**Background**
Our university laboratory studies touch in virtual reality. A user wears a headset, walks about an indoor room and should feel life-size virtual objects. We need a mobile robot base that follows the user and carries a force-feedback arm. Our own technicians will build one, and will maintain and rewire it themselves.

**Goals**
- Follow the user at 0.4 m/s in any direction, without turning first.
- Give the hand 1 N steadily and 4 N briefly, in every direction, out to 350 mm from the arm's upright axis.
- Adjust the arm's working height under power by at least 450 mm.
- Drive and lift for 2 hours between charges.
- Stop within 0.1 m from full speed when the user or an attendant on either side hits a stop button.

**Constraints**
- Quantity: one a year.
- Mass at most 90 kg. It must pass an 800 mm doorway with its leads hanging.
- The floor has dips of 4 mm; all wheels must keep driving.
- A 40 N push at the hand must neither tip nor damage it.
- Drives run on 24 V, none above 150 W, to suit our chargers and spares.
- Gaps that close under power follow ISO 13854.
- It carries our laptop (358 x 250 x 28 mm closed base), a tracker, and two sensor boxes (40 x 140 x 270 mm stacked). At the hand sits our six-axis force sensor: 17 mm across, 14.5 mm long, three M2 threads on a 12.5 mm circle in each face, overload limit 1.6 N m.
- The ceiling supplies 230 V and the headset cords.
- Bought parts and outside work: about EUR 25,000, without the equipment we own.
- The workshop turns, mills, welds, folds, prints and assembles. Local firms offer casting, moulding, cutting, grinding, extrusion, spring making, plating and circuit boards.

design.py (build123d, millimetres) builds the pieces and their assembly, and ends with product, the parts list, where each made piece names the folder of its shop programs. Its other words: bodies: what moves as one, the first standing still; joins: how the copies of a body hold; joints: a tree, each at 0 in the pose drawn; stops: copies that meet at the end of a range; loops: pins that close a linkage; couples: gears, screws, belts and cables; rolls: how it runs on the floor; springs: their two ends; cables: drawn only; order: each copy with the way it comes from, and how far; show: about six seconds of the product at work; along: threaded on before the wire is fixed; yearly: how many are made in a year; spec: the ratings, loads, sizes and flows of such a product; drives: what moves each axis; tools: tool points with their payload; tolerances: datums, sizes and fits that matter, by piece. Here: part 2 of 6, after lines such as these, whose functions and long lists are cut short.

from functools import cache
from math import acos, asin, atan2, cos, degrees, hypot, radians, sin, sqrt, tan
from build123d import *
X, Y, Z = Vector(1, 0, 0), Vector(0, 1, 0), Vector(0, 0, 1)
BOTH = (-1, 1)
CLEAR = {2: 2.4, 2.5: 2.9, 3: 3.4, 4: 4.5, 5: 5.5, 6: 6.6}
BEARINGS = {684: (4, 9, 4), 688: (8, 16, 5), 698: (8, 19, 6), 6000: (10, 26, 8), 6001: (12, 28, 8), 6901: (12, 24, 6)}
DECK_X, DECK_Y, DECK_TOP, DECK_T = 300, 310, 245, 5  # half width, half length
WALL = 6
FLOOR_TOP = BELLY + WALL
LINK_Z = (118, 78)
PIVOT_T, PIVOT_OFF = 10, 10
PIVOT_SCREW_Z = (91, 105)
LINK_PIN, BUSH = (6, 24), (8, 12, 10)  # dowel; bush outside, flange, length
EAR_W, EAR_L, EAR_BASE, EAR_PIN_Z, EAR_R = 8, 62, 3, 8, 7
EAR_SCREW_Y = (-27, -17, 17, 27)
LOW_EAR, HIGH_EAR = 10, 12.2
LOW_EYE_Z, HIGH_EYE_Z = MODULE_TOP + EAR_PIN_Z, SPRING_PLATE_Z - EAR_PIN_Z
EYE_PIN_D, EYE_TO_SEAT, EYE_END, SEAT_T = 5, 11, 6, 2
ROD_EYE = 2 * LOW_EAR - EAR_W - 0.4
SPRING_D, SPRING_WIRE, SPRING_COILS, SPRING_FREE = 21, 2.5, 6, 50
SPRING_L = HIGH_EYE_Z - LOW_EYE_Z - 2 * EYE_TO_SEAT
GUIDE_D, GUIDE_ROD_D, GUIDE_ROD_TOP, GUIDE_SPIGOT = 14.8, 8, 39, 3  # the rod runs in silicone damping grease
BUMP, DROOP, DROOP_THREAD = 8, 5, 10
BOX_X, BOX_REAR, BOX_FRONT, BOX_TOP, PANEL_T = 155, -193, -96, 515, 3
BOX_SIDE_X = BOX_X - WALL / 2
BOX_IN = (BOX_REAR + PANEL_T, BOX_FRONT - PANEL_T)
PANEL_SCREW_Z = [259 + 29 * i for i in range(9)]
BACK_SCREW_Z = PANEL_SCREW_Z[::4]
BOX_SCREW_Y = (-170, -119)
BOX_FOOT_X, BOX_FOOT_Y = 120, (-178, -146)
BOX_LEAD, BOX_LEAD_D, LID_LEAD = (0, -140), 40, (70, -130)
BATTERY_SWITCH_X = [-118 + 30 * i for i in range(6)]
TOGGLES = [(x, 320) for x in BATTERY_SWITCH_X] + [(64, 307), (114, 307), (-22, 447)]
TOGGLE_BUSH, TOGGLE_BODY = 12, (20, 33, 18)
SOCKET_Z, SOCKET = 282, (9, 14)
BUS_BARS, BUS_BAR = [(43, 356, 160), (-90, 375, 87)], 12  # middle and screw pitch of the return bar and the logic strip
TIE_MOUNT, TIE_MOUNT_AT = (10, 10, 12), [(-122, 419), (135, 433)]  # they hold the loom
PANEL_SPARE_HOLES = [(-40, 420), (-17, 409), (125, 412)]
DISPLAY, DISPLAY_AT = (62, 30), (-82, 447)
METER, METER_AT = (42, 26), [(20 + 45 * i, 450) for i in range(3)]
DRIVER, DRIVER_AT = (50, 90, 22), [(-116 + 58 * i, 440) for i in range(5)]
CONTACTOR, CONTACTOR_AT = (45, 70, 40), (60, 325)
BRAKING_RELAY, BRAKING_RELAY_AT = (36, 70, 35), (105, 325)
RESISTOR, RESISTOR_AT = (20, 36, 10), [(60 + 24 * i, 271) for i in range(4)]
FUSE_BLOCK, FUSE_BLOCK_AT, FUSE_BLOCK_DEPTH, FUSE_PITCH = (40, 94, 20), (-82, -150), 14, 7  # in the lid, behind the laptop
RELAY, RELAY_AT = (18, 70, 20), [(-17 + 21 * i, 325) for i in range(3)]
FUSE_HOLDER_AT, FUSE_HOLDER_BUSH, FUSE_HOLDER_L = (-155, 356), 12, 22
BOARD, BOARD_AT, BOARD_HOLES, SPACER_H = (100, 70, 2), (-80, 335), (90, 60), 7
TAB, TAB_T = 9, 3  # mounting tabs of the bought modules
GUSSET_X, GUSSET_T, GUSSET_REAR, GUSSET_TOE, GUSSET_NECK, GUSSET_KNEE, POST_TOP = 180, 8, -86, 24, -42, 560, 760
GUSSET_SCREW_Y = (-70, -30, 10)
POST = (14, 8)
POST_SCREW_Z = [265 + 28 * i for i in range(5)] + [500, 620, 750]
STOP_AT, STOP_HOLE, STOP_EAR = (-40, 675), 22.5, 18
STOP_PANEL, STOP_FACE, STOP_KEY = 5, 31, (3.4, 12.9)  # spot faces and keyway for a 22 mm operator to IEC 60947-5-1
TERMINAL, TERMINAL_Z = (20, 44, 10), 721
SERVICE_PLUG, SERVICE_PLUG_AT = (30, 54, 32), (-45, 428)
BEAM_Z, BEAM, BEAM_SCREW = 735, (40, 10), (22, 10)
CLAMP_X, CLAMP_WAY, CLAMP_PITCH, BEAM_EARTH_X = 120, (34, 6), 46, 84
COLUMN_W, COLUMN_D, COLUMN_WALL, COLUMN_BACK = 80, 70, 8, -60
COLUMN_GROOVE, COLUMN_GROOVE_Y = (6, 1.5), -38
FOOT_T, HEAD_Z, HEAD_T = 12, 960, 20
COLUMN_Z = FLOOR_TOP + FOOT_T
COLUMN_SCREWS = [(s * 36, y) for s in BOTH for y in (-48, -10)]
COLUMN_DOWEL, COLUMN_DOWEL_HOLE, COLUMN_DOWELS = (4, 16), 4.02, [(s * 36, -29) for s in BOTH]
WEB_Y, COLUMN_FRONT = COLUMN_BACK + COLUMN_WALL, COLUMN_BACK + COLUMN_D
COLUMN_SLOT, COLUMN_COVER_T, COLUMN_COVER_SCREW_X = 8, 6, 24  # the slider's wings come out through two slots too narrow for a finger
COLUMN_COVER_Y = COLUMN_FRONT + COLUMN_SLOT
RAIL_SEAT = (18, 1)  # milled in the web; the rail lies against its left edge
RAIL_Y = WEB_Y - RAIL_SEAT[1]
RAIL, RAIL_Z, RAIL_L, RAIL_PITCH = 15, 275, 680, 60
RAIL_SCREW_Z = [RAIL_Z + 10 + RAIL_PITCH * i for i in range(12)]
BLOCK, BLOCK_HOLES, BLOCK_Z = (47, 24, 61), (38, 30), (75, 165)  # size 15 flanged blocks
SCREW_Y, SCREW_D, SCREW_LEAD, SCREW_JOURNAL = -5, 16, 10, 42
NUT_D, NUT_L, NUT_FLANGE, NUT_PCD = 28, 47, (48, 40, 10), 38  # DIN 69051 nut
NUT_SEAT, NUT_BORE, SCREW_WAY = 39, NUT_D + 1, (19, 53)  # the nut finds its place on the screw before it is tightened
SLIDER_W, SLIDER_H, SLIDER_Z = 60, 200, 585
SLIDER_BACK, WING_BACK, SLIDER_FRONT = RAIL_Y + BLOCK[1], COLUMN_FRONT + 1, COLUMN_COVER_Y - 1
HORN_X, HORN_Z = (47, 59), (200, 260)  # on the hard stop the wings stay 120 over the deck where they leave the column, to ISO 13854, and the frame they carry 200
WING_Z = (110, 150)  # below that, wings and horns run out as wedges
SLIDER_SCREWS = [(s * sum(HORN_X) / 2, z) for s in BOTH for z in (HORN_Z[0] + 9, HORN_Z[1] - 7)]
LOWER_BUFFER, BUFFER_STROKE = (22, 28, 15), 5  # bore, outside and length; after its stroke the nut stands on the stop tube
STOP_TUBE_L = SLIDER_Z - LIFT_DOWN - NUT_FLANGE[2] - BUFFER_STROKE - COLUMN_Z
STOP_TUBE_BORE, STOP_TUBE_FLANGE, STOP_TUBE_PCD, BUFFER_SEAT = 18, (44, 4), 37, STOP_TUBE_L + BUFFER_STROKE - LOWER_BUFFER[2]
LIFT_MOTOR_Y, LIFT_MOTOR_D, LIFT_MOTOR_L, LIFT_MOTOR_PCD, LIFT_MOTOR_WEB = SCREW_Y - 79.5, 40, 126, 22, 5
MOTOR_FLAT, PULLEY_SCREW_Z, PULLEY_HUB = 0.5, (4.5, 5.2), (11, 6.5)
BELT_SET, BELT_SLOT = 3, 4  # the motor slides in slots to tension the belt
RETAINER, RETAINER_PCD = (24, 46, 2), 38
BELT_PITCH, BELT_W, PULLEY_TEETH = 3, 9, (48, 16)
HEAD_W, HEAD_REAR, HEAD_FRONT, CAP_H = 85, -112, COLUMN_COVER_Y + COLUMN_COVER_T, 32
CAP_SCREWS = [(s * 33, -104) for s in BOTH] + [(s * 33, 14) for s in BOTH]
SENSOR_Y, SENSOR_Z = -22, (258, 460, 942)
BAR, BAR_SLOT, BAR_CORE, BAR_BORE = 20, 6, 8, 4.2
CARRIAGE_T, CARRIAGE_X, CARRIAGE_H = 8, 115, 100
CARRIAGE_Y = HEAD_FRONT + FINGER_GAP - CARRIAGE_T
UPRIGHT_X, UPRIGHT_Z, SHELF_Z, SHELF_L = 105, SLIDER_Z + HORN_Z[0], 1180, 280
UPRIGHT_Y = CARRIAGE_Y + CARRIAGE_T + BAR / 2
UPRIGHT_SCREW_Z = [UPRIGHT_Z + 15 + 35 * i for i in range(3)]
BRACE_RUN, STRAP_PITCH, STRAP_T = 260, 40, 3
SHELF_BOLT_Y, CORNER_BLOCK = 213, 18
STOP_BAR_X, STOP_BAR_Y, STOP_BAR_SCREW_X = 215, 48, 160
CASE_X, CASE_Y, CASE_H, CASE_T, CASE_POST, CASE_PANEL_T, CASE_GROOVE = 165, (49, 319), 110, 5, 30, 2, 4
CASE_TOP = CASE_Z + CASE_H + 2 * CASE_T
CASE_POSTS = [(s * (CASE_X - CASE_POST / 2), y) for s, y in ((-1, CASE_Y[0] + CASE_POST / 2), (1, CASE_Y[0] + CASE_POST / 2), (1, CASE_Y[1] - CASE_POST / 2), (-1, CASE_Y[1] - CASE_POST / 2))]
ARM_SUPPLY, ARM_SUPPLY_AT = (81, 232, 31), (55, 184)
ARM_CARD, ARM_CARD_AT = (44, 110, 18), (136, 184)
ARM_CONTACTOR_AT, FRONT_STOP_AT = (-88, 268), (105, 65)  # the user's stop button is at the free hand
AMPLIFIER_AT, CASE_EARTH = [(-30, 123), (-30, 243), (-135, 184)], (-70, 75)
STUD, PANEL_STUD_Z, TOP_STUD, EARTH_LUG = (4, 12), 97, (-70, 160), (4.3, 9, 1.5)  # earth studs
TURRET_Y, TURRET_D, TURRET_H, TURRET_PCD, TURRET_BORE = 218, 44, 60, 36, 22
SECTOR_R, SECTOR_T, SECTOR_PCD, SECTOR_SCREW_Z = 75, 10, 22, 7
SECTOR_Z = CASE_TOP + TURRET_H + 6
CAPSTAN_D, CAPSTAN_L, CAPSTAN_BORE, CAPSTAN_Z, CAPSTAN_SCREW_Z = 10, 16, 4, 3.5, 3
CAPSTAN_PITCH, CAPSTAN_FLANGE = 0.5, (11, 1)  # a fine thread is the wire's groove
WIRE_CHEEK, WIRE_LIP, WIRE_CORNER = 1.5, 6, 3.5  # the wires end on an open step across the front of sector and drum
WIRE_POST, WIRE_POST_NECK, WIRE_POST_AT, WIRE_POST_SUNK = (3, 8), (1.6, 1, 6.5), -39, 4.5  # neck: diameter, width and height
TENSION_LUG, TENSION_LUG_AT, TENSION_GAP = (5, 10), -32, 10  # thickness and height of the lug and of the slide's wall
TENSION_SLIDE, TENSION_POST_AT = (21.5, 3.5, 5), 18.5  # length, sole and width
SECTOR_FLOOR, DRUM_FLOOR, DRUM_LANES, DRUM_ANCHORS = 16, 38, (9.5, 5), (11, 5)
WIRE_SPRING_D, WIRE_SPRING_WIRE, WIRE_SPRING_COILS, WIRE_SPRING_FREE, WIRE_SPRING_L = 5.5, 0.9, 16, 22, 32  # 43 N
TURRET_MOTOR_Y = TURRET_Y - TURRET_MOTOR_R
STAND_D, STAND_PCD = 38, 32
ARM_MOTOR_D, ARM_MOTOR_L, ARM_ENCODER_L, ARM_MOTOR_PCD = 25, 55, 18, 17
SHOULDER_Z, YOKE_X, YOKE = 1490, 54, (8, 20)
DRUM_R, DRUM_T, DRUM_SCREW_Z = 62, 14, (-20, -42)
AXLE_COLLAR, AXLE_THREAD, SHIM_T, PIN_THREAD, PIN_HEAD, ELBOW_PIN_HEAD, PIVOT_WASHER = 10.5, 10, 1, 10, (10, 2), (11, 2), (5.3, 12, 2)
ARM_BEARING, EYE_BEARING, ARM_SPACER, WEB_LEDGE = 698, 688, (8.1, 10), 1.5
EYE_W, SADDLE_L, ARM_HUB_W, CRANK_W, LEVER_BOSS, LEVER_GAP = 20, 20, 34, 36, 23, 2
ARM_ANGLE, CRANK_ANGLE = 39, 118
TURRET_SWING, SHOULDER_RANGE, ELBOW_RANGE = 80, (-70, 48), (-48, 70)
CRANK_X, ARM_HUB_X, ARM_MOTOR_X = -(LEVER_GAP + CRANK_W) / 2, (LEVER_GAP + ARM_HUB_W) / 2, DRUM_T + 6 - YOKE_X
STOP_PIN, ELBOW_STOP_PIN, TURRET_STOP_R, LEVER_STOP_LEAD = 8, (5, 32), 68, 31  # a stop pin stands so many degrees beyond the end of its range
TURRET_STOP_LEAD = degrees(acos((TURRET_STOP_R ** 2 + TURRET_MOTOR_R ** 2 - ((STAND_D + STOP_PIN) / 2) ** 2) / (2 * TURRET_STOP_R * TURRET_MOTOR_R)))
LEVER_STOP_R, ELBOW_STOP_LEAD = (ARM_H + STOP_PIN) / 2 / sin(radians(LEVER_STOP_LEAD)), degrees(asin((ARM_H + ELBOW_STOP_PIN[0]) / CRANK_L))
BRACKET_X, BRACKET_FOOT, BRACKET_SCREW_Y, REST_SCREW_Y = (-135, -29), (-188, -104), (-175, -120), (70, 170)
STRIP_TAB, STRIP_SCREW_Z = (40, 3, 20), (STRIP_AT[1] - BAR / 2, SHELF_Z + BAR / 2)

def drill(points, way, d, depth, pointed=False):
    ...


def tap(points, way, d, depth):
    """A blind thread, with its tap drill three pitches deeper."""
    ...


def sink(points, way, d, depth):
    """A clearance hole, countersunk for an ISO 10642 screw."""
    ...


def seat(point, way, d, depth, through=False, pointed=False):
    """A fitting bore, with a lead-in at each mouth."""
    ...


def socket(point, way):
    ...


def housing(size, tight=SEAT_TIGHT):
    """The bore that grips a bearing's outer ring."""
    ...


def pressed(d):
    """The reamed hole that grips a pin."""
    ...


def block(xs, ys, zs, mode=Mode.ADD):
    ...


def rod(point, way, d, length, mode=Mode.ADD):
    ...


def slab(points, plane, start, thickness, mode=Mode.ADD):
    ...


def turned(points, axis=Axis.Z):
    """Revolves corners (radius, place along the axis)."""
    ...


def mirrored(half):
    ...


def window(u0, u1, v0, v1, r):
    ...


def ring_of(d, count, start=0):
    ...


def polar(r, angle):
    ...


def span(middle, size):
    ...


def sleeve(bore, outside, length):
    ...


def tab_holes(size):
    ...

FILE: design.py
@cache
def make_pivot_lug():
    low, high = LINK_Z[1] - PIVOT_OFF, LINK_Z[0] + PIVOT_OFF
    with BuildPart() as part:
        slab([(-PIVOT_OFF, low), (PIVOT_OFF, low, 8), (PIVOT_OFF, high, 8), (-PIVOT_OFF, high)], Plane.YZ, -PIVOT_T / 2, PIVOT_T)
        for z in LINK_Z:
            seat((-PIVOT_T / 2, 0, z), X, BUSH[0], PIVOT_T, through=True)
        tap([(0, -PIVOT_OFF, z) for z in PIVOT_SCREW_Z], Y, 5, 11)
    return part.part


@cache
def make_bush():
    outside, flange, length = BUSH
    bore = LINK_PIN[0] / 2 + 0.025
    with BuildPart() as part:
        turned([(bore, -1), (flange / 2, -1), (flange / 2, 0), (outside / 2, 0), (outside / 2, length - 1), (bore, length - 1)])
    return part.part


@cache
def make_spring_ear():
    with BuildPart() as part:
        slab(mirrored([(EAR_L / 2, 0), (EAR_L / 2, EAR_BASE), (EAR_R, EAR_BASE, 4), (EAR_R, EAR_PIN_Z + EAR_R, EAR_R - 0.5)]), Plane.YZ, -EAR_W / 2, EAR_W)
        seat((-EAR_W / 2, 0, EAR_PIN_Z), X, pressed(EYE_PIN_D), EAR_W, through=True)
        drill([(0, y, 0) for y in EAR_SCREW_Y], Z, CLEAR[3], EAR_BASE)
    return part.part


@cache
def make_guide_rod():
    r, collar = GUIDE_ROD_D / 2 - 0.025, EYE_TO_SEAT
    with BuildPart() as part:
        turned([(0, collar - SEAT_T), (SPRING_D / 2, collar - SEAT_T), (SPRING_D / 2, collar), (GUIDE_D / 2, collar), (GUIDE_D / 2, collar + GUIDE_SPIGOT), (r, collar + GUIDE_SPIGOT), (r, GUIDE_ROD_TOP - 0.3), (r - 0.3, GUIDE_ROD_TOP), (0, GUIDE_ROD_TOP)])
        block(span(0, ROD_EYE), span(0, ROD_EYE), (-EYE_END, collar - SEAT_T))
        drill([(-ROD_EYE / 2, 0, 0)], X, EYE_PIN_D + 0.1, ROD_EYE)
        tap([(0, 0, GUIDE_ROD_TOP)], -Z, 5, DROOP_THREAD)
    return part.part


@cache
def make_guide_tube():
    eye, collar, low = HIGH_EAR - EAR_W / 2 - 0.2, -EYE_TO_SEAT, LOW_EYE_Z - HIGH_EYE_Z
    mouth, ledge, r = low + EYE_TO_SEAT + GUIDE_SPIGOT + BUMP, low + GUIDE_ROD_TOP - DROOP, GUIDE_ROD_D / 2
    with BuildPart() as part:
        turned([(5, EYE_END), (eye, EYE_END), (eye, collar + SEAT_T), (SPRING_D / 2, collar + SEAT_T), (SPRING_D / 2, collar), (GUIDE_D / 2, collar), (GUIDE_D / 2, mouth + 0.5), (GUIDE_D / 2 - 0.5, mouth), (r, mouth), (r, ledge), (5, ledge)])
        drill([(-eye, 0, 0)], X, EYE_PIN_D + 0.1, 2 * eye)
    return part.part


def make_spring():
    return sleeve(SPRING_D - 2 * SPRING_WIRE, SPRING_D, SPRING_L)


# ---------------------------------------------------------------- control box


def box_face(screw_z):
    block(span(0, 2 * BOX_X), (0, PANEL_T), (DECK_TOP, BOX_TOP))
    drill([(s * BOX_SIDE_X, 0, z) for s in BOTH for z in screw_z], Y, CLEAR[3], PANEL_T)


BUS_BAR_SCREWS = [(x + e * pitch / 2, z) for x, z, pitch in BUS_BARS for e in BOTH]


@cache
def make_switch_panel():
    windows = [(DISPLAY_AT, (DISPLAY[0] - 4, DISPLAY[1] - 4)), *[(p, (METER[0] - 4, METER[1] - 4)) for p in METER_AT], *[((x, SOCKET_Z), SOCKET) for x in BATTERY_SWITCH_X]]
    with BuildPart() as part:
        box_face(PANEL_SCREW_Z)
        drill([(x, 0, z) for x, z in TOGGLES], Y, TOGGLE_BUSH + 0.2, PANEL_T)
        drill([(x, 0, z) for x, z in BUS_BAR_SCREWS + TIE_MOUNT_AT], Y, CLEAR[3], PANEL_T)
        drill([(x, 0, z) for x, z in PANEL_SPARE_HOLES], Y, CLEAR[2], PANEL_T)
        for (x, z), (w, h) in windows:
            block(span(x, w + 0.2), (0, PANEL_T), span(z, h + 0.2), Mode.SUBTRACT)
    return part.part


BOX_MODULES = [(DRIVER, p) for p in DRIVER_AT] + [(RELAY, p) for p in RELAY_AT] + [(RESISTOR, p) for p in RESISTOR_AT] + [(CONTACTOR, CONTACTOR_AT), (BRAKING_RELAY, BRAKING_RELAY_AT)]
BOX_MODULE_SCREWS = [(x + u, z + v) for size, (x, z) in BOX_MODULES for u, v in tab_holes(size)]
BOARD_SCREWS = [(s * BOARD_HOLES[0] / 2, e * BOARD_HOLES[1] / 2) for s in BOTH for e in BOTH]


@cache
def make_box_back():
    with BuildPart() as part:
        box_face(BACK_SCREW_Z)
        drill([(x, 0, z) for x, z in BOX_MODULE_SCREWS + [(BOARD_AT[0] + u, BOARD_AT[1] + v) for u, v in BOARD_SCREWS]], Y, 3, PANEL_T)
    return part.part


BOX_DECK_Z = (DECK_TOP + WALL / 2, BOX_TOP - WALL / 2)
FUSE_BLOCK_SCREWS = [(FUSE_BLOCK_AT[0] + v, FUSE_BLOCK_AT[1]) for _, v in tab_holes(FUSE_BLOCK)]


@cache
def make_box_side():
    with BuildPart() as part:
        block(span(0, WALL), BOX_IN, (DECK_TOP, BOX_TOP))
        drill([(-WALL / 2, y, z) for y in BOX_SCREW_Y for z in BOX_DECK_Z], X, CLEAR[3], WALL)
        tap([(0, BOX_IN[0], z) for z in PANEL_SCREW_Z], Y, 3, 8)
        tap([(0, BOX_IN[1], z) for z in BACK_SCREW_Z], -Y, 3, 8)
    return part.part


@cache
def make_right_box_side():
    with BuildPart() as part:
        add(make_box_side())
        drill([(-WALL / 2, *FUSE_HOLDER_AT)], X, FUSE_HOLDER_BUSH + 0.2, WALL)
    return part.part


@cache
def make_fuse_holder():
    """Its cap stands on z = 0."""
    r = FUSE_HOLDER_BUSH / 2
    with BuildPart() as part:
        turned([(0, -FUSE_HOLDER_L), (r - 1, -FUSE_HOLDER_L), (r - 1, -12), (r, -12), (r, 0), (9, 0), (9, 3), (7, 3), (7, 14, 1.5), (0, 14)])
    return part.part


def box_deck(lead):
    """Floor or lid: it lies between the sides, and has a cable hole."""
    half = BOX_X - WALL
    block((-half, half), BOX_IN, span(0, WALL))
    drill([(*lead, -WALL / 2)], Z, BOX_LEAD_D, WALL)
    for s in BOTH:
        tap([(s * half, y, 0) for y in BOX_SCREW_Y], -s * X, 3, 8)


@cache
def make_box_floor():
    with BuildPart() as part:
        box_deck(BOX_LEAD)
        drill([(s * BOX_FOOT_X, y, -WALL / 2) for s in BOTH for y in BOX_FOOT_Y], Z, CLEAR[4], WALL)
    return part.part


@cache
def make_box_lid():
    with BuildPart() as part:
        box_deck(LID_LEAD)
        drill([(x, y, -WALL / 2) for x in BRACKET_X for y in BRACKET_SCREW_Y], Z, CLEAR[3], WALL)
        slab(window(*span(FUSE_BLOCK_AT[0], FUSE_BLOCK[1] - 2 * TAB), *span(FUSE_BLOCK_AT[1], FUSE_BLOCK[0] - 6), 2), Plane.XY, -WALL / 2, WALL, Mode.SUBTRACT)
        drill([(x, y, -WALL / 2) for x, y in FUSE_BLOCK_SCREWS], Z, 3, WALL)
    return part.part


@cache
def make_fuse_block():
    """Its flange lies on z = 0; the fuses are under the cover above, the terminals below."""
    w, l, h = FUSE_BLOCK
    with BuildPart() as part:
        block(span(0, l), span(0, w), (0, TAB_T))
        slab(window(*span(0, l - 2 * TAB), *span(0, w), 2), Plane.XY, TAB_T, h - TAB_T)
        block(span(0, l - 2 * TAB - 2), span(0, w - 8), (-FUSE_BLOCK_DEPTH, 0))
        drill([(v, 0, 0) for _, v in tab_holes(FUSE_BLOCK)], Z, CLEAR[3], TAB_T)
    return part.part


@cache
def make_controller_board():
    with BuildPart() as part:
        slab(window(*span(0, BOARD[0]), *span(0, BOARD[1]), 2), Plane.XY, 0, BOARD[2])
        drill([(x, y, 0) for x, y in BOARD_SCREWS], Z, 3.2, BOARD[2])
    return part.part


@cache
def make_toggle():
    w, h, depth = TOGGLE_BODY
    with BuildPart() as part:
        block(span(0, w), span(0, h), (-PANEL_T - depth, -PANEL_T))
        block(span(0, 6), span(0, h - 6), (-PANEL_T - depth - 7, -PANEL_T - depth))  # terminals
        rod((0, 0, -PANEL_T), Z, TOGGLE_BUSH, PANEL_T + 7)
        rod((0, 0, 5), Vector(0, -0.2, 1), 4.5, 17)
    return part.part


@cache
def make_bus_bar(pitch):
    with BuildPart() as part:
        block(span(0, pitch + BUS_BAR), span(0, BUS_BAR), (-PANEL_T - BUS_BAR, -PANEL_T))
        drill([(e * pitch / 2, 0, -PANEL_T) for e in BOTH], -Z, 3, 9)
    return part.part


@cache
def make_tie_mount():
    w, h, depth = TIE_MOUNT
    with BuildPart() as part:
        block(span(0, w), span(0, h), (-PANEL_T - depth, -PANEL_T))
        block(span(0, 5), span(0, h), span(2 - PANEL_T - depth, 1.5), Mode.SUBTRACT)
        drill([(0, 0, -PANEL_T)], -Z, 3, 8)
    return part.part


@cache
def make_panel_unit(size, proud, rim, depth):
    """A snap-in display, meter or socket: its bezel on z = 0, and two barbs behind the panel."""
    w, h = size[0] - 2 * rim, size[1] - 2 * rim
    with BuildPart() as part:
        block(span(0, size[0]), span(0, size[1]), (0, 1.5))
        block(span(0, w), span(0, h), (-depth, proud))
        for e in BOTH:
            slab([(e * h / 2, -PANEL_T), (e * (h / 2 + 0.6), -PANEL_T), (e * h / 2, -PANEL_T - 4)], Plane.YZ, -2, 4)
    return part.part


@cache
def make_stop_button():
    """22 mm mushroom button: bezel on z = 0, contact block behind the plate."""
    with BuildPart() as part:
        turned([(0, -STOP_PANEL - 34), (9.5, -STOP_PANEL - 34), (9.5, -STOP_PANEL - 8), (11, -STOP_PANEL - 8), (11, 0), (14.5, 0), (14.5, 10), (9, 10), (9, 18), (20, 18), (20, 26, 2), (10, 31), (0, 31)])
        block((0, STOP_KEY[1] - 0.5), span(0, STOP_KEY[0] - 0.4), (-1.5, 0))
    return part.part


# ---------------------------------------------------------------- posts and linear unit

BEAM_Y = COLUMN_BACK - BEAM[1] / 2
BEAM_SCREW_Z = [BEAM_Z + e * BEAM_SCREW[1] for e in BOTH]


@cache
def make_gusset():
    y, z = STOP_AT
    ear = [(GUSSET_NECK, z - 2 * STOP_EAR, 10), (y + STOP_EAR, z - STOP_EAR + 2, 10), (y + STOP_EAR, z + STOP_EAR - 2, 10), (GUSSET_NECK, z + 2 * STOP_EAR, 10)]
    with BuildPart() as part:
        slab([(GUSSET_REAR, DECK_TOP), (GUSSET_TOE, DECK_TOP), (GUSSET_NECK, GUSSET_KNEE), *ear, (GUSSET_NECK, POST_TOP), (GUSSET_REAR, POST_TOP)], Plane.YZ, -GUSSET_T / 2, GUSSET_T)
        drill([(-GUSSET_T / 2, *STOP_AT)], X, STOP_HOLE, GUSSET_T)
        block(span(0, GUSSET_T), span(y, STOP_KEY[0]), (z, z + STOP_KEY[1]), Mode.SUBTRACT)
        for e in BOTH:
            drill([(e * STOP_PANEL / 2, *STOP_AT)], e * X, STOP_FACE, GUSSET_T)
        drill([(-GUSSET_T / 2, BEAM_Y, z) for z in BEAM_SCREW_Z], X, CLEAR[5], GUSSET_T)
        drill([(-GUSSET_T / 2, SERVICE_PLUG_AT[0], SERVICE_PLUG_AT[1] + v) for _, v in tab_holes(SERVICE_PLUG)], X, 3, GUSSET_T)
        tap([(0, y, DECK_TOP) for y in GUSSET_SCREW_Y], Z, 4, 10)
        tap([(0, GUSSET_REAR, z) for z in POST_SCREW_Z], Y, 4, 9)
    return part.part


@cache
def make_post():
    with BuildPart() as part:
        block(span(0, POST[0]), (-POST[1], 0), (DECK_TOP, POST_TOP))
        drill([(0, 0, z) for z in POST_SCREW_Z], -Y, CLEAR[4], POST[1])
        drill([(0, 0, TERMINAL_Z + v) for _, v in tab_holes(TERMINAL)], -Y, 3, POST[1])
    return part.part


@cache
def make_beam():
    half = GUSSET_X - GUSSET_T / 2
    with BuildPart() as part:
        block((-half, half), span(0, BEAM[1]), span(BEAM_Z, BEAM[0]))
        drill([(s * BEAM_SCREW[0], -BEAM[1] / 2, z) for s in BOTH for z in BEAM_SCREW_Z], Y, CLEAR[5], BEAM[1])
        drill([(CLAMP_X + e * CLAMP_PITCH / 2, -BEAM[1] / 2, BEAM_Z) for e in BOTH], Y, 3, BEAM[1])
        drill([(BEAM_EARTH_X, -BEAM[1] / 2, BEAM_Z)], Y, 4, BEAM[1])
        for s in BOTH:
            tap([(s * half, 0, z) for z in BEAM_SCREW_Z], -s * X, 5, 13)
    return part.part


@cache
def make_cable_clamp():
    with BuildPart() as part:
        block(span(0, CLAMP_PITCH + 8), (0, 3), span(0, 10))
        block(span(0, CLAMP_WAY[0] + 5), (0, CLAMP_WAY[1] + 2.5), span(0, 10))
        block(span(0, CLAMP_WAY[0]), (0, CLAMP_WAY[1]), span(0, 10), Mode.SUBTRACT)
        drill([(e * CLAMP_PITCH / 2, 0, 0) for e in BOTH], Y, CLEAR[3], 3)
    return part.part


@cache
def make_column():
    """Foot and head, with the screw's bearings, seat on its ends, which are milled square to the rail's seat."""
    half, front = COLUMN_W / 2, COLUMN_FRONT
    with BuildPart() as part:
        slab(mirrored([(half, COLUMN_BACK), (half, front), (half - COLUMN_WALL, front), (half - COLUMN_WALL, WEB_Y)]), Plane.XY, COLUMN_Z, HEAD_Z - COLUMN_Z)
        block((-RAIL / 2, RAIL_SEAT[0] - RAIL / 2), (RAIL_Y, WEB_Y), (COLUMN_Z, HEAD_Z), Mode.SUBTRACT)
        for s in BOTH:
            block((s * half, s * (half - COLUMN_GROOVE[1])), span(COLUMN_GROOVE_Y, COLUMN_GROOVE[0]), (COLUMN_Z, HEAD_Z), Mode.SUBTRACT)
        drill([(0, COLUMN_BACK, z) for z in RAIL_SCREW_Z], Y, 4, COLUMN_WALL)
        drill([(s * BEAM_SCREW[0], COLUMN_BACK, z) for s in BOTH for z in BEAM_SCREW_Z], Y, 5, COLUMN_WALL)
        drill([(half, SENSOR_Y, z) for z in SENSOR_Z], -X, 8, COLUMN_WALL)
        tap([(x, y, COLUMN_Z) for x, y in COLUMN_SCREWS], Z, 4, 13)
        tap([(x, y, HEAD_Z) for x, y in COLUMN_SCREWS], -Z, 4, 13)
        for z, way in ((COLUMN_Z, Z), (HEAD_Z, -Z)):
            drill([(x, y, z) for x, y in COLUMN_DOWELS], way, pressed(COLUMN_DOWEL[0]), COLUMN_DOWEL[1] / 2 + 2, pointed=True)
    return part.part


COLUMN_COVER_SCREWS = [(s * COLUMN_COVER_SCREW_X, HEAD_FRONT, z) for z in (FLOOR_TOP + FOOT_T / 2 + 1, HEAD_Z + HEAD_T / 2) for s in BOTH]
STOP_TUBE_SCREWS = ring_of(STOP_TUBE_PCD, 2)


@cache
def make_column_cover():
    with BuildPart() as part:
        block(span(0, COLUMN_W), (COLUMN_COVER_Y, HEAD_FRONT), (FLOOR_TOP + 0.5, HEAD_Z + HEAD_T - 0.5))
        sink(COLUMN_COVER_SCREWS, -Y, 4, COLUMN_COVER_T)
    return part.part


@cache
def make_column_foot():
    with BuildPart() as part:
        slab(window(*span(0, HEAD_W), COLUMN_BACK, COLUMN_COVER_Y, 2), Plane.XY, 0, FOOT_T)
        seat((0, SCREW_Y, FOOT_T), -Z, housing(6000), BEARINGS[6000][2])
        drill([(0, SCREW_Y, FOOT_T)], -Z, 20, FOOT_T)
        drill([(x, y, 0) for x, y in COLUMN_SCREWS], Z, CLEAR[4], FOOT_T)
        drill([(x, y, 0) for x, y in COLUMN_DOWELS], Z, COLUMN_DOWEL_HOLE, FOOT_T)
        tap([(x, SCREW_Y + y, FOOT_T) for x, y in STOP_TUBE_SCREWS], -Z, 3, 8)
        tap([(x, COLUMN_COVER_Y, z - FLOOR_TOP) for x, _, z in COLUMN_COVER_SCREWS[:2]], -Y, 4, 8)
    return part.part


@cache
def make_stop_tube():
    """The lift's hard stop, round the ball screw. The buffer sits on its spigot, and both pass between the screw heads of the nut's flange."""
    bore, spigot, r, (flange, t) = STOP_TUBE_BORE / 2, LOWER_BUFFER[0] / 2, LOWER_BUFFER[1] / 2, STOP_TUBE_FLANGE
    with BuildPart() as part:
        turned([(bore, 0), (flange / 2, 0), (flange / 2, t), (r, t), (r, BUFFER_SEAT), (spigot, BUFFER_SEAT), (spigot, STOP_TUBE_L - 0.5), (spigot - 0.5, STOP_TUBE_L), (bore, STOP_TUBE_L)])
        drill([(x, y, 0) for x, y in STOP_TUBE_SCREWS], Z, CLEAR[3], t)
    return part.part


LIFT_MOTOR_SCREWS = [(x, LIFT_MOTOR_Y + y) for x, y in ring_of(LIFT_MOTOR_PCD, 2)]
RETAINER_SCREWS = [(x, SCREW_Y + y) for x, y in ring_of(RETAINER_PCD, 4, 45)]


@cache
def make_column_head():
    with BuildPart() as part:
        slab(window(*span(0, HEAD_W), HEAD_REAR, COLUMN_COVER_Y, 2), Plane.XY, 0, HEAD_T)
        seat((0, SCREW_Y, HEAD_T), -Z, housing(6001), 2 * BEARINGS[6001][2])  # both bearings stand on one shoulder
        drill([(0, SCREW_Y, HEAD_T)], -Z, 22, HEAD_T)
        drill([(0, LIFT_MOTOR_Y, 0)], Z, LIFT_MOTOR_D + 2 * BELT_SET, HEAD_T - LIFT_MOTOR_WEB)
        with BuildSketch():
            with Locations((0, LIFT_MOTOR_Y)):
                SlotCenterToCenter(BELT_SET, 15.2, rotation=90)
            with Locations(*LIFT_MOTOR_SCREWS):
                SlotCenterToCenter(BELT_SET, BELT_SLOT, rotation=90)
        extrude(amount=HEAD_T, mode=Mode.SUBTRACT)
        drill([(x, y, HEAD_T) for x, y in COLUMN_SCREWS], -Z, CLEAR[4], HEAD_T)
        tap([(x, y, HEAD_T) for x, y in CAP_SCREWS + RETAINER_SCREWS], -Z, 3, 9)
        drill([(x, y, 0) for x, y in COLUMN_DOWELS], Z, COLUMN_DOWEL_HOLE, HEAD_T)
        tap([(x, COLUMN_COVER_Y, z - HEAD_Z) for x, _, z in COLUMN_COVER_SCREWS[2:]], -Y, 4, 8)
    return part.part


@cache
def make_bearing_retainer():
    """Keeps the outer rings down when the screw is pushed up."""
    with BuildPart() as part:
        add(sleeve(*RETAINER))
        drill([(x, y - SCREW_Y, 0) for x, y in RETAINER_SCREWS], Z, CLEAR[3], RETAINER[2])
    return part.part


@cache
def make_belt_cap():
    half, wall = HEAD_W / 2, 2.5
    with BuildPart() as part:
        slab(window(-half, half, HEAD_REAR, HEAD_FRONT, 2), Plane.XY, 0, CAP_H)
        chamfer(part.edges().group_by(Axis.Z)[-1], 1)
        slab(window(wall - half, half - wall, HEAD_REAR + wall, HEAD_FRONT - wall, 1), Plane.XY, 0, CAP_H - wall, Mode.SUBTRACT)
        for x, y in CAP_SCREWS:
            block(span(x, 15), span(y, 16), (0, CAP_H - wall))
        drill([(x, y, 0) for x, y in CAP_SCREWS], Z, CLEAR[3], CAP_H)
        drill([(x, y, CAP_H) for x, y in CAP_SCREWS], -Z, 6.5, CAP_H - 8)
        for x, y in COLUMN_SCREWS:
            block(span(x, 9.5), span(y, 11), (0, 6), Mode.SUBTRACT)  # room for the head's screws
    return part.part


@cache
def make_rail():
    with BuildPart() as part:
        slab(mirrored([(RAIL / 2, 0), (RAIL / 2, 6), (RAIL / 2 - 2, 8), (RAIL / 2 - 2, 10), (RAIL / 2, 12), (RAIL / 2, RAIL)]), Plane.XY, RAIL_Z, RAIL_L)
        drill([(0, RAIL, z) for z in RAIL_SCREW_Z], -Y, CLEAR[4], RAIL)
        drill([(0, RAIL, z) for z in RAIL_SCREW_Z], -Y, 7.5, 5)
    return part.part


BLOCK_SCREWS = [(s * BLOCK_HOLES[0] / 2, e * BLOCK_HOLES[1] / 2) for s in BOTH for e in BOTH]

@cache
def make_rail_block():
    r = RAIL / 2 + 0.04
    with BuildPart() as part:
        block(span(0, 32), (4, BLOCK[1] - 1), span(0, BLOCK[2]))
        block(span(0, BLOCK[0]), (BLOCK[1] - 10, BLOCK[1]), span(0, 40))
        slab(mirrored([(r, 0), (r, 6.02), (r - 2, 8.02), (r - 2, 9.98), (r, 11.98), (r, RAIL + 0.04)]), Plane.XY, -BLOCK[2] / 2, BLOCK[2], Mode.SUBTRACT)
        drill([(x, BLOCK[1], z) for x, z in BLOCK_SCREWS], -Y, 5, 10)
    return part.part


HEAD_BEARING_Z = HEAD_Z + HEAD_T - 2 * BEARINGS[6001][2]


@cache
def make_ball_screw():
    low = COLUMN_Z - BEARINGS[6000][2]
    with BuildPart() as part:
        turned([(0, low - 1), (5, low - 1), (5, COLUMN_Z + 0.5), (SCREW_D / 2 - 1, COLUMN_Z + 0.5), (SCREW_D / 2, COLUMN_Z + 2), (SCREW_D / 2, HEAD_BEARING_Z), (6, HEAD_BEARING_Z), (6, HEAD_BEARING_Z + SCREW_JOURNAL), (0, HEAD_BEARING_Z + SCREW_JOURNAL)])
        block((5, 7), span(0, 12), (HEAD_Z + HEAD_T + 1, HEAD_Z + HEAD_T + 8), Mode.SUBTRACT)  # flat for the pulley's set screw
    return part.part


NUT_SCREWS = ring_of(NUT_PCD, 4, 45) + ring_of(NUT_PCD, 2)


@cache
def make_ball_nut():
    d, flats, t = NUT_FLANGE
    with BuildPart() as part:
        rod((0, 0, 0), -Z, d, t)
        block(span(0, d), span(0, flats), (-t, 0), Mode.INTERSECT)
        rod((0, 0, 0), Z, NUT_D - 0.04, NUT_L - t)
        drill([(0, 0, -t)], Z, SCREW_D + 0.1, NUT_L)
        drill([(x, y, 0) for x, y in NUT_SCREWS], -Z, CLEAR[5], t)
    return part.part


SLIDER_BLOCK_SCREWS = [(x, z + dz) for z in BLOCK_Z for x, dz in BLOCK_SCREWS]


@cache
def slider_blank():
    neck, half, notch = NUT_SEAT + 3, SLIDER_W / 2, SLIDER_H - 9
    with BuildPart() as part:
        block(span(0, SLIDER_W), (SLIDER_BACK, SLIDER_FRONT), (0, SLIDER_H))
        slab(mirrored([(half, WING_Z[0] - 12), (half, WING_Z[0], 9), (HORN_X[1], WING_Z[1]), (HORN_X[1], SLIDER_H), (HORN_X[0], SLIDER_H), (HORN_X[0], notch, 8.2), (half, notch, 8.2), (half, SLIDER_H)]),
             Plane.XZ, -SLIDER_FRONT, SLIDER_FRONT - WING_BACK)  # wings
        for s in BOTH:
            block([s * x for x in HORN_X], (WING_BACK, CARRIAGE_Y), (WING_Z[1], HORN_Z[1]))
        slab([(-11, neck, 10.5), (11, neck, 10.5), (11, SLIDER_H), (-11, SLIDER_H)], Plane.XZ, -SLIDER_FRONT, SLIDER_FRONT - SCREW_Y + 11, Mode.SUBTRACT)  # the screw's way
        drill([(0, SCREW_Y, 0)], Z, NUT_BORE, NUT_SEAT)
        drill([(0, SCREW_Y, 0)], Z, *SCREW_WAY)
        tap([(x, SCREW_Y + y, 0) for x, y in NUT_SCREWS], Z, 5, 12)
        drill([(x, SLIDER_FRONT, z) for x, z in SLIDER_BLOCK_SCREWS], -Y, CLEAR[5], SLIDER_FRONT - SLIDER_BACK)
        drill([(x, SLIDER_FRONT, z) for x, z in SLIDER_BLOCK_SCREWS], -Y, 10, SLIDER_FRONT - SLIDER_BACK - 22)
        tap([(x, CARRIAGE_Y, z) for x, z in SLIDER_SCREWS], -Y, 5, 13)
    return part.part


HORN_RAMP = [(SLIDER_FRONT, WING_Z[1]), (CARRIAGE_Y, HORN_Z[0])]


@cache
def make_slider():
    with BuildPart() as part:
        add(slider_blank())
        slab([*HORN_RAMP, (CARRIAGE_Y, WING_Z[1])], Plane.YZ, -HORN_X[1], 2 * HORN_X[1], Mode.SUBTRACT)
    return part.part


@cache
def make_lift_motor():
    with BuildPart() as part:
        rod((0, 0, 0), Z, 14.96, 1)
        rod((0, 0, 0), -Z, LIFT_MOTOR_D, 71)
        rod((0, 0, -71), -Z, LIFT_MOTOR_D - 6, LIFT_MOTOR_L - 71)  # brake and encoder
        drill([(0, 0, 1)], -Z, 6.06, 21)
        drill([(x, y, 0) for x, y in ring_of(LIFT_MOTOR_PCD, 2)], -Z, 3, 6)
        socket((0, 0, -LIFT_MOTOR_L), Z)
    return part.part


@cache
def make_motor_shaft(d, inside, outside):
    with BuildPart() as part:
        rod((0, 0, -inside), Z, d, inside + outside)
        block(span(0, d), (d / 2 - MOTOR_FLAT, d), (CAPSTAN_Z, outside), Mode.SUBTRACT)
    return part.part


PULLEY_R = [teeth * BELT_PITCH / radians(360) for teeth in PULLEY_TEETH]
BELT_Z = HEAD_Z + HEAD_T + 9


@cache
def make_pulley(which):
    """On the head's top face: hub, then the toothed rim between flanges."""
    r, low = PULLEY_R[which] - 0.4, BELT_Z - HEAD_Z - HEAD_T - 0.5
    (bore, boss, start), hub = ((6, 8, 0), (3, 6, 2))[which], PULLEY_HUB[which]
    with BuildPart() as part:
        turned([(bore, start), (boss, start), (boss, start + 1), (hub, start + 1), (hub, low - 1), (r + 2, low - 1), (r + 2, low), (r, low), (r, low + BELT_W + 1), (r + 2, low + BELT_W + 1), (r + 2, low + BELT_W + 2), (bore, low + BELT_W + 2)])
        drill([(0, 0, PULLEY_SCREW_Z[which])], (X, Y)[which], (4, 3)[which], hub)
    return part.part


@cache
def make_belt():
    with BuildPart() as part:
        with BuildSketch():
            for grow, mode in ((1.1, Mode.ADD), (-0.4, Mode.SUBTRACT)):
                (big, small), run = [r + grow for r in PULLEY_R], SCREW_Y - LIFT_MOTOR_Y
                lean = (big - small) / run
                side = sqrt(1 - lean ** 2)
                a, b = (big * side, -big * lean), (small * side, -run - small * lean)
                with BuildLine():
                    ThreePointArc(a, (0, big), (-a[0], a[1]))
                    Line((-a[0], a[1]), (-b[0], b[1]))
                    ThreePointArc((-b[0], b[1]), (0, -run - small), b)
                    Line(b, a)
                make_face(mode=mode)
        extrude(amount=BELT_W)
    return part.part


@cache
def make_proximity_switch():
    """It senses the slider's side across 1 mm, set by its thread and nut; nothing touches it."""
    with BuildPart() as part:
        rod((0, 0, 0), Z, 8, 24)
        rod((0, 0, 24), Z, 5, 5)
    return part.part


# ---------------------------------------------------------------- shelf frame


@cache
def bar_section():
    half, lip, core = BAR / 2, BAR / 2 - 1.8, BAR_CORE / 2
    face = [(half, -half, 1), (half, -BAR_SLOT / 2), (lip, -BAR_SLOT / 2), (lip, -5.5), (core + 2.6, -5.5), (core, -2.9), (core, 2.9), (core + 2.6, 5.5), (lip, 5.5), (lip, BAR_SLOT / 2), (half, BAR_SLOT / 2)]
    return [((u, v), (-v, u), (-u, -v), (v, -u))[k] + tuple(r) for k in range(4) for u, v, *r in face]


def bar(start, end):
    """A length of the profile along z."""
    slab(bar_section(), Plane.XY, start, end - start)
    drill([(0, 0, start)], Z, BAR_BORE, end - start)


BRACE_Y, BRACE_Z = UPRIGHT_Y + BAR / 2, SHELF_Z - BRACE_RUN + BAR / sqrt(2)  # where the brace's axis leaves the upright
BRACE_L = (SHELF_Z - BRACE_Z) * sqrt(2)
STRAP_IN = STRAP_PITCH - BAR / 2
REAR_BAR_Z, FRONT_BAR_Y = SHELF_Z - 24, UPRIGHT_Y + SHELF_L - BAR
BRACE_BOLTS = [(BRACE_Y + STRAP_IN, BRACE_Z + STRAP_IN), (UPRIGHT_Y, BRACE_Z + STRAP_IN), (BRACE_Y + SHELF_Z - BRACE_Z - STRAP_IN, SHELF_Z - STRAP_IN), (BRACE_Y + SHELF_Z - BRACE_Z - STRAP_IN, SHELF_Z + BAR / 2)]


@cache
def make_upright():
    with BuildPart() as part:
        bar(UPRIGHT_Z, SHELF_Z)
        drill([(0, -BAR / 2, z) for z in (*UPRIGHT_SCREW_Z, STRIP_SCREW_Z[0])], Y, CLEAR[5], BAR)
        drill([(-BAR / 2, 0, z) for z in (BRACE_BOLTS[1][1], REAR_BAR_Z, REAR_BAR_Z - BAR)], X, CLEAR[5], BAR)
        drill([(0, 0, SHELF_Z)], -Z, 5, 17)
    return part.part


@cache
def make_shelf_rail():
    """Along z, which lies forward; y points down."""
    with BuildPart() as part:
        bar(UPRIGHT_Y - BAR / 2, UPRIGHT_Y - BAR / 2 + SHELF_L)
        drill([(0, -BAR / 2, y) for y in (UPRIGHT_Y, SHELF_BOLT_Y)], Y, CLEAR[5], BAR)
        drill([(-BAR / 2, 0, y) for y in (BRACE_BOLTS[3][0], FRONT_BAR_Y)], X, CLEAR[5], BAR)
        drill([(0, 0, UPRIGHT_Y - BAR / 2)], Z, 5, 17)
    return part.part


@cache
def make_brace():
    with BuildPart() as part:
        bar(-BAR, BRACE_L + BAR)
        split(bisect_by=Plane((0, 0, 0), z_dir=(0, 1, 1)))
        split(bisect_by=Plane((0, 0, BRACE_L), z_dir=(0, 1, -1)))
        drill([(-BAR / 2, 0, z) for z in (STRAP_IN * sqrt(2), BRACE_L / 2, BRACE_L - STRAP_IN * sqrt(2))], X, CLEAR[5], BAR)
    return part.part


@cache
def make_cross_bar():
    half = UPRIGHT_X - BAR / 2
    with BuildPart() as part:
        bar(-half, half)
        for e in BOTH:
            drill([(0, 0, e * half)], -e * Z, 5, 12)
    return part.part


@cache
def make_corner_block():
    """It is screwed to an upright's inner face at x = 0, and keeps the rear cross bar above it from turning."""
    with BuildPart() as part:
        block((0, CORNER_BLOCK), span(0, BAR), span(0, BAR))
        drill([(0, 0, 0)], X, 5, CORNER_BLOCK)
    return part.part


@cache
def make_stop_bar():
    with BuildPart() as part:
        bar(-STOP_BAR_X, STOP_BAR_X)
        drill([(-BAR / 2, 0, s * STOP_BAR_SCREW_X) for s in BOTH], X, CLEAR[5], BAR)
    return part.part


@cache
def make_brace_strap():
    with BuildPart() as part:
        with BuildSketch():
            SlotCenterToCenter(STRAP_PITCH, 18)
        extrude(amount=STRAP_T / 2, both=True)
        drill([(e * STRAP_PITCH / 2, 0, -STRAP_T / 2) for e in BOTH], Z, CLEAR[5], STRAP_T)
    return part.part


@cache
def make_carriage_plate():
    with BuildPart() as part:
        slab(window(-CARRIAGE_X, CARRIAGE_X, HORN_Z[0], HORN_Z[0] + CARRIAGE_H, 3), Plane.XZ, -CARRIAGE_T, CARRIAGE_T)
        sink([(x, CARRIAGE_T, z) for x, z in SLIDER_SCREWS], -Y, 5, CARRIAGE_T)
        drill([(s * UPRIGHT_X, 0, z - SLIDER_Z) for s in BOTH for z in UPRIGHT_SCREW_Z], Y, 5, CARRIAGE_T)
    return part.part


# ---------------------------------------------------------------- force-feedback arm

CASE_MODULES = [(ARM_SUPPLY, ARM_SUPPLY_AT), (ARM_CARD, ARM_CARD_AT), (CONTACTOR, ARM_CONTACTOR_AT)] + [(DRIVER, p) for p in AMPLIFIER_AT]
CASE_MODULE_SCREWS = [(x + u, y + v) for size, (x, y) in CASE_MODULES for u, v in tab_holes(size)]
TURRET_SCREWS = [(x, TURRET_Y + y) for x, y in ring_of(TURRET_PCD, 3, 90)]
STAND_SCREWS = [(x, TURRET_MOTOR_Y + y) for x, y in ring_of(STAND_PCD, 2)]
PANEL_INSET = 2
POST_GROOVE = PANEL_INSET + (CASE_PANEL_T - CASE_POST) / 2
ARM_LEAD, CASE_LEAD_D = (40, 93), 20


@cache
def make_case_base():
    with BuildPart() as part:
        slab(window(-CASE_X, CASE_X, *CASE_Y, 3), Plane.XY, 0, CASE_T)
        drill([(x, y, 0) for x, y in CASE_POSTS + [(s * UPRIGHT_X, y) for s in BOTH for y in (UPRIGHT_Y, SHELF_BOLT_Y)]], Z, CLEAR[5], CASE_T)
        drill([(x, y, 0) for x, y in CASE_MODULE_SCREWS], Z, 3, CASE_T)
        drill([(*CASE_EARTH, 0)], Z, 4, CASE_T)
    return part.part


@cache
def make_case_top():
    with BuildPart() as part:
        slab(window(-CASE_X, CASE_X, *CASE_Y, 3), Plane.XY, 0, CASE_T)
        sink([(x, y, CASE_T) for x, y in CASE_POSTS], -Z, 5, CASE_T)
        drill([(0, TURRET_Y, 0), (0, TURRET_MOTOR_Y, 0)], Z, 26, CASE_T)
        drill([(x, y, 0) for x, y in TURRET_SCREWS + STAND_SCREWS], Z, CLEAR[3], CASE_T)
        drill([(*ARM_LEAD, 0)], Z, CASE_LEAD_D, CASE_T)
        drill([(*TOP_STUD, 0)], Z, STUD[0], CASE_T)
    return part.part


@cache
def make_case_post():
    """The outer corner lies toward -x, -y; a groove in each inner face takes a panel."""
    half = CASE_POST / 2
    groove, deep = span(POST_GROOVE, CASE_PANEL_T + 0.5), (half - CASE_GROOVE, half)
    with BuildPart() as part:
        block((-half, half), (-half, half), (0, CASE_H))
        block(deep, groove, (0, CASE_H), Mode.SUBTRACT)
        block(groove, deep, (0, CASE_H), Mode.SUBTRACT)
        tap([(0, 0, 0)], Z, 5, 12)
        tap([(0, 0, CASE_H)], -Z, 5, 12)
    return part.part


def case_panel(across):
    block(span(0, across - 2 * (CASE_POST - CASE_GROOVE) - 1), span(0, CASE_PANEL_T), (0, CASE_H - 0.4))
    drill([(0, -CASE_PANEL_T / 2, PANEL_STUD_Z)], Y, STUD[0], CASE_PANEL_T)


@cache
def make_case_side_panel():
    with BuildPart() as part:
        case_panel(CASE_Y[1] - CASE_Y[0])
    return part.part


@cache
def make_case_front_panel():
    x, z = FRONT_STOP_AT
    with BuildPart() as part:
        case_panel(2 * CASE_X)
        drill([(x, -CASE_PANEL_T / 2, z)], Y, STOP_HOLE, CASE_PANEL_T)
        block(span(x, STOP_KEY[0]), span(0, CASE_PANEL_T), (z, z + STOP_KEY[1]), Mode.SUBTRACT)
    return part.part


CASE_LEADS = [(106, 85), (106, 50)]  # mains gland and grommet, both beside the column's way


@cache
def make_case_rear_panel():
    with BuildPart() as part:
        case_panel(2 * CASE_X)
        for (x, z), d in zip(CASE_LEADS, (12.2, CASE_LEAD_D)):
            drill([(x, -CASE_PANEL_T / 2, z)], Y, d, CASE_PANEL_T)
        for i in range(7):
            block(span(12 * (i - 3), 4), span(0, CASE_PANEL_T), (25, 85), Mode.SUBTRACT)  # vents
    return part.part


@cache
def make_turret_housing():
    r, bore, width = TURRET_D / 2, housing(6001) / 2, BEARINGS[6001][2]
    with BuildPart() as part:
        turned([(bore + 0.3, 0), (r, 0), (r, TURRET_H - 1), (r - 1, TURRET_H), (bore + 0.3, TURRET_H), (bore, TURRET_H - 0.3), (bore, TURRET_H - width), (TURRET_BORE / 2, TURRET_H - width), (TURRET_BORE / 2, width), (bore, width), (bore, 0.3)])
        tap([(x, y - TURRET_Y, 0) for x, y in TURRET_SCREWS], Z, 3, 9)
    return part.part


@cache
def make_turret_shaft():
    top = SECTOR_Z - CASE_TOP
    with BuildPart() as part:
        turned([(0, -10), (5.3, -10), (6, -9.3), (6, TURRET_H), (8, TURRET_H), (8, top - 5), (15, top - 5), (15, top), (4.99, top), (4.99, top + 3.5), (4.5, top + 4), (0, top + 4)])
        drill([(x, y, top) for x, y in ring_of(SECTOR_PCD, 3, 90)], -Z, 3, 5)
    return part.part


YOKE_SCREWS = [(s * (YOKE_X + YOKE[0] / 2), e * 5) for s in BOTH for e in BOTH]
DRUM_PLANE = Plane((-YOKE_X, 0, 0), -Z, X)
TURRET_STOPS = [polar(TURRET_STOP_R, 270 + e * (TURRET_SWING + TURRET_STOP_LEAD)) for e in BOTH]
CRANK_STOPS = [polar(LEVER_STOP_R, CRANK_ANGLE + end + e * LEVER_STOP_LEAD) for end, e in zip(ELBOW_RANGE, BOTH)]
HUB_STOP = polar(LEVER_STOP_R, ARM_ANGLE + SHOULDER_RANGE[0] - LEVER_STOP_LEAD)  # one pin meets the hub's nose and its tail


def wire_lip(r, floor, e):
    """Centre of a rounded lip over which a wire runs from a disc's rim on to its step. That on the spring's side, e = 1, stands as high as the spring."""
    height = floor - WIRE_LIP * (e < 0)
    return Vector(e * sqrt((r - WIRE_LIP) ** 2 - height ** 2), height)


def wire_step(r, floor):
    """What is cut off the side of a disc that looks along y: it leaves two lips, and a lug for the tension screws."""
    low, high = (wire_lip(r, floor, e) for e in BOTH)
    (t, h), far = TENSION_LUG, r + WIRE_LIP
    with BuildSketch(mode=Mode.PRIVATE) as sketch:
        with BuildLine():
            RadiusArc(low.normalized() * r, (low.X, floor), WIRE_LIP)
            Polyline((low.X, floor), (TENSION_LUG_AT, floor), (TENSION_LUG_AT, floor + h), (TENSION_LUG_AT + t, floor + h), (TENSION_LUG_AT + t, floor), high, (high.X, floor + WIRE_LIP))
            RadiusArc((high.X, floor + WIRE_LIP), high.normalized() * r, WIRE_LIP)
            Polyline(high.normalized() * r, high.normalized() * far, (far, far), (-far, far), low.normalized() * far, low.normalized() * r)
        make_face()
        fillet(sketch.vertices().filter_by(lambda v: abs(v.Y - floor) < 0.01 and low.X + 1 < v.X < high.X + 1), WIRE_CORNER)
    return sketch.sketch


def wire_anchors(plane, r, floor, start, end, lanes):
    """The step, and in each lane the holes for a post and a tension screw."""
    extrude(plane.offset(start) * wire_step(r, floor), amount=end - start, dir=plane.z_dir, mode=Mode.SUBTRACT)
    drill([plane.from_local_coords((WIRE_POST_AT, floor, lane)) for lane in lanes], -plane.y_dir, pressed(WIRE_POST[0]), WIRE_POST_SUNK + 1, pointed=True)
    drill([plane.from_local_coords((TENSION_LUG_AT, floor + WIRE_POST_NECK[2], lane)) for lane in lanes], plane.x_dir, CLEAR[3], TENSION_LUG[0])


@cache
def make_wire_post():
    (d, length), (neck, width, height) = WIRE_POST, WIRE_POST_NECK
    low, high = span(height, width)
    with BuildPart() as part:
        turned([(0, 0), (0.4 * d, 0), (d / 2, 0.1 * d), (d / 2, low), (neck / 2, low), (neck / 2, high), (d / 2, high), (d / 2, length), (0, length)])
    return part.part


@cache
def make_tension_slide():
    """Its sole lies on the step, and keeps it from turning while the screw draws it toward the lug."""
    (length, sole, w), (t, h) = TENSION_SLIDE, TENSION_LUG
    with BuildPart() as part:
        slab([(0, 0), (length, 0), (length, sole), (t, sole), (t, h), (0, h)], Plane.XY, -w / 2, w)
        drill([(0, WIRE_POST_NECK[2], 0)], X, 3, t)
        drill([(TENSION_POST_AT, 0, 0)], Y, pressed(WIRE_POST[0]), sole)
    return part.part


def make_wire_spring():
    return sleeve(WIRE_SPRING_D - 2 * WIRE_SPRING_WIRE, WIRE_SPRING_D, WIRE_SPRING_L)


@cache
def make_turret_sector():
    with BuildPart() as part:
        rod((0, 0, 0), Z, 2 * SECTOR_R, SECTOR_T)
        wire_anchors(Plane.XY, SECTOR_R, SECTOR_FLOOR, 0, SECTOR_T, [SECTOR_T / 2])
        drill([(x, y, 0) for x, y in ring_of(90, 6, 210)[:3]], Z, 34, SECTOR_T)
        seat((0, 0, 0), Z, 10, SECTOR_T, through=True)
        drill([(x, y, 0) for x, y in ring_of(SECTOR_PCD, 3, 90) + YOKE_SCREWS], Z, CLEAR[3], SECTOR_T)
        drill([(x, y, SECTOR_SCREW_Z) for x, y in ring_of(SECTOR_PCD, 3, 90)], Z, 6.5, SECTOR_T)
        for x, y in TURRET_STOPS:
            seat((x, y, 0), Z, pressed(STOP_PIN), SECTOR_T, through=True)
    return part.part


@cache
def make_motor_stand():
    r, bore = STAND_D / 2, ARM_MOTOR_D / 2 + 0.5
    with BuildPart() as part:
        turned([(bore, 0), (r, 0), (r, TURRET_H + 2), (r - 1, TURRET_H + 3), (5, TURRET_H + 3), (5, TURRET_H), (bore, TURRET_H)])
        drill([(x, y, TURRET_H + 3) for x, y in ring_of(ARM_MOTOR_PCD, 2)], -Z, CLEAR[2], 3)
        tap([(x, y, 0) for x, y in ring_of(STAND_PCD, 2)], Z, 3, 9)
    return part.part


@cache
def make_arm_motor():
    with BuildPart() as part:
        rod((0, 0, 0), Z, 9.96, 1)
        rod((0, 0, 0), -Z, ARM_MOTOR_D, ARM_MOTOR_L)
        rod((0, 0, -ARM_MOTOR_L), -Z, ARM_MOTOR_D - 1, ARM_ENCODER_L)
        drill([(0, 0, 1)], -Z, 4.06, 16)
        drill([(x, y, 0) for x, y in ring_of(ARM_MOTOR_PCD, 2)], -Z, 2, 4)
        socket((0, 0, -ARM_MOTOR_L - ARM_ENCODER_L), Z)
    return part.part


@cache
def make_capstan():
    r, flange, neck = CAPSTAN_D / 2, CAPSTAN_FLANGE[0] / 2, CAPSTAN_L - CAPSTAN_FLANGE[1]
    with BuildPart() as part:
        turned([(CAPSTAN_BORE / 2, 0), (r - 0.3, 0), (r, 0.3), (r, neck), (flange, neck), (flange, CAPSTAN_L), (CAPSTAN_BORE / 2, CAPSTAN_L)])
        drill([(0, 0, CAPSTAN_SCREW_Z)], Y, 3, r)
    return part.part


@cache
def make_yoke_post():
    t, w = YOKE
    low = SECTOR_Z + SECTOR_T - SHOULDER_Z
    with BuildPart() as part:
        slab([(-w / 2, low), (w / 2, low), (w / 2, 10, 9), (-w / 2, 10, 9)], Plane.YZ, -t / 2, t)
        drill([(-t / 2, 0, 0)], X, CLEAR[4], t)
        drill([(-t / 2, 0, z) for z in DRUM_SCREW_Z], X, CLEAR[3], t)
        tap([(0, y, low) for x, y in YOKE_SCREWS if x > 0], Z, 3, 8)
    return part.part


@cache
def make_drum():
    face, boss = DRUM_T - YOKE_X, CRANK_X - CRANK_W / 2
    with BuildPart() as part:
        turned([(4, -YOKE_X), (DRUM_R - 0.5, -YOKE_X), (DRUM_R, 0.5 - YOKE_X), (DRUM_R, face - 0.5), (DRUM_R - 0.5, face), (AXLE_COLLAR / 2, face), (AXLE_COLLAR / 2, boss), (4, boss)], Axis.X)
        drill([(-YOKE_X, 0, z) for z in DRUM_SCREW_Z], X, 3, DRUM_T)
        wire_anchors(DRUM_PLANE, DRUM_R, DRUM_FLOOR, WIRE_CHEEK, DRUM_T, DRUM_ANCHORS)
        drill([(-YOKE_X, y, z) for y, z in CRANK_STOPS], X, pressed(STOP_PIN), DRUM_T)
    return part.part


@cache
def make_shoulder_axle():
    end, (left, right) = YOKE_X - 0.1, span(0, LEVER_GAP)
    with BuildPart() as part:
        turned([(0, -end), (3.7, -end), (3.995, 0.3 - end), (3.995, left), (AXLE_COLLAR / 2, left), (AXLE_COLLAR / 2, right), (3.995, right), (3.995, end - 0.3), (3.7, end), (0, end)], Axis.X)
        for e in BOTH:
            tap([(e * end, 0, 0)], -e * X, 4, AXLE_THREAD)
    return part.part


@cache
def make_stop_block():
    """Spaces the hub off the right post, and holds its stop pin."""
    hub, (y, z), low = ARM_HUB_X + ARM_HUB_W / 2, HUB_STOP, DRUM_SCREW_Z[1] - 6
    with BuildPart() as part:
        slab([(-8, 8, 7), (-8, low, 5), (6, low, 5), (y + 11, z, 9), (8, 8, 7)], Plane.YZ, hub + SHIM_T, YOKE_X - hub - SHIM_T)
        rod((hub, 0, 0), X, AXLE_COLLAR, SHIM_T)
        drill([(hub, 0, 0)], X, 8.1, YOKE_X - hub)
        drill([(hub, y, z)], X, pressed(STOP_PIN), YOKE_X - hub)
        tap([(YOKE_X, 0, z) for z in DRUM_SCREW_Z], -X, 3, 9)
    return part.part


def twin_seat(size, middle, width):
    """A bearing seat in each face; both outer rings stand on the web between them."""
    for e in BOTH:
        seat((middle + e * width / 2, 0, 0), -e * X, housing(size), BEARINGS[size][2])
    drill([(middle - width / 2, 0, 0)], X, BEARINGS[size][1] - 2 * WEB_LEDGE, width)
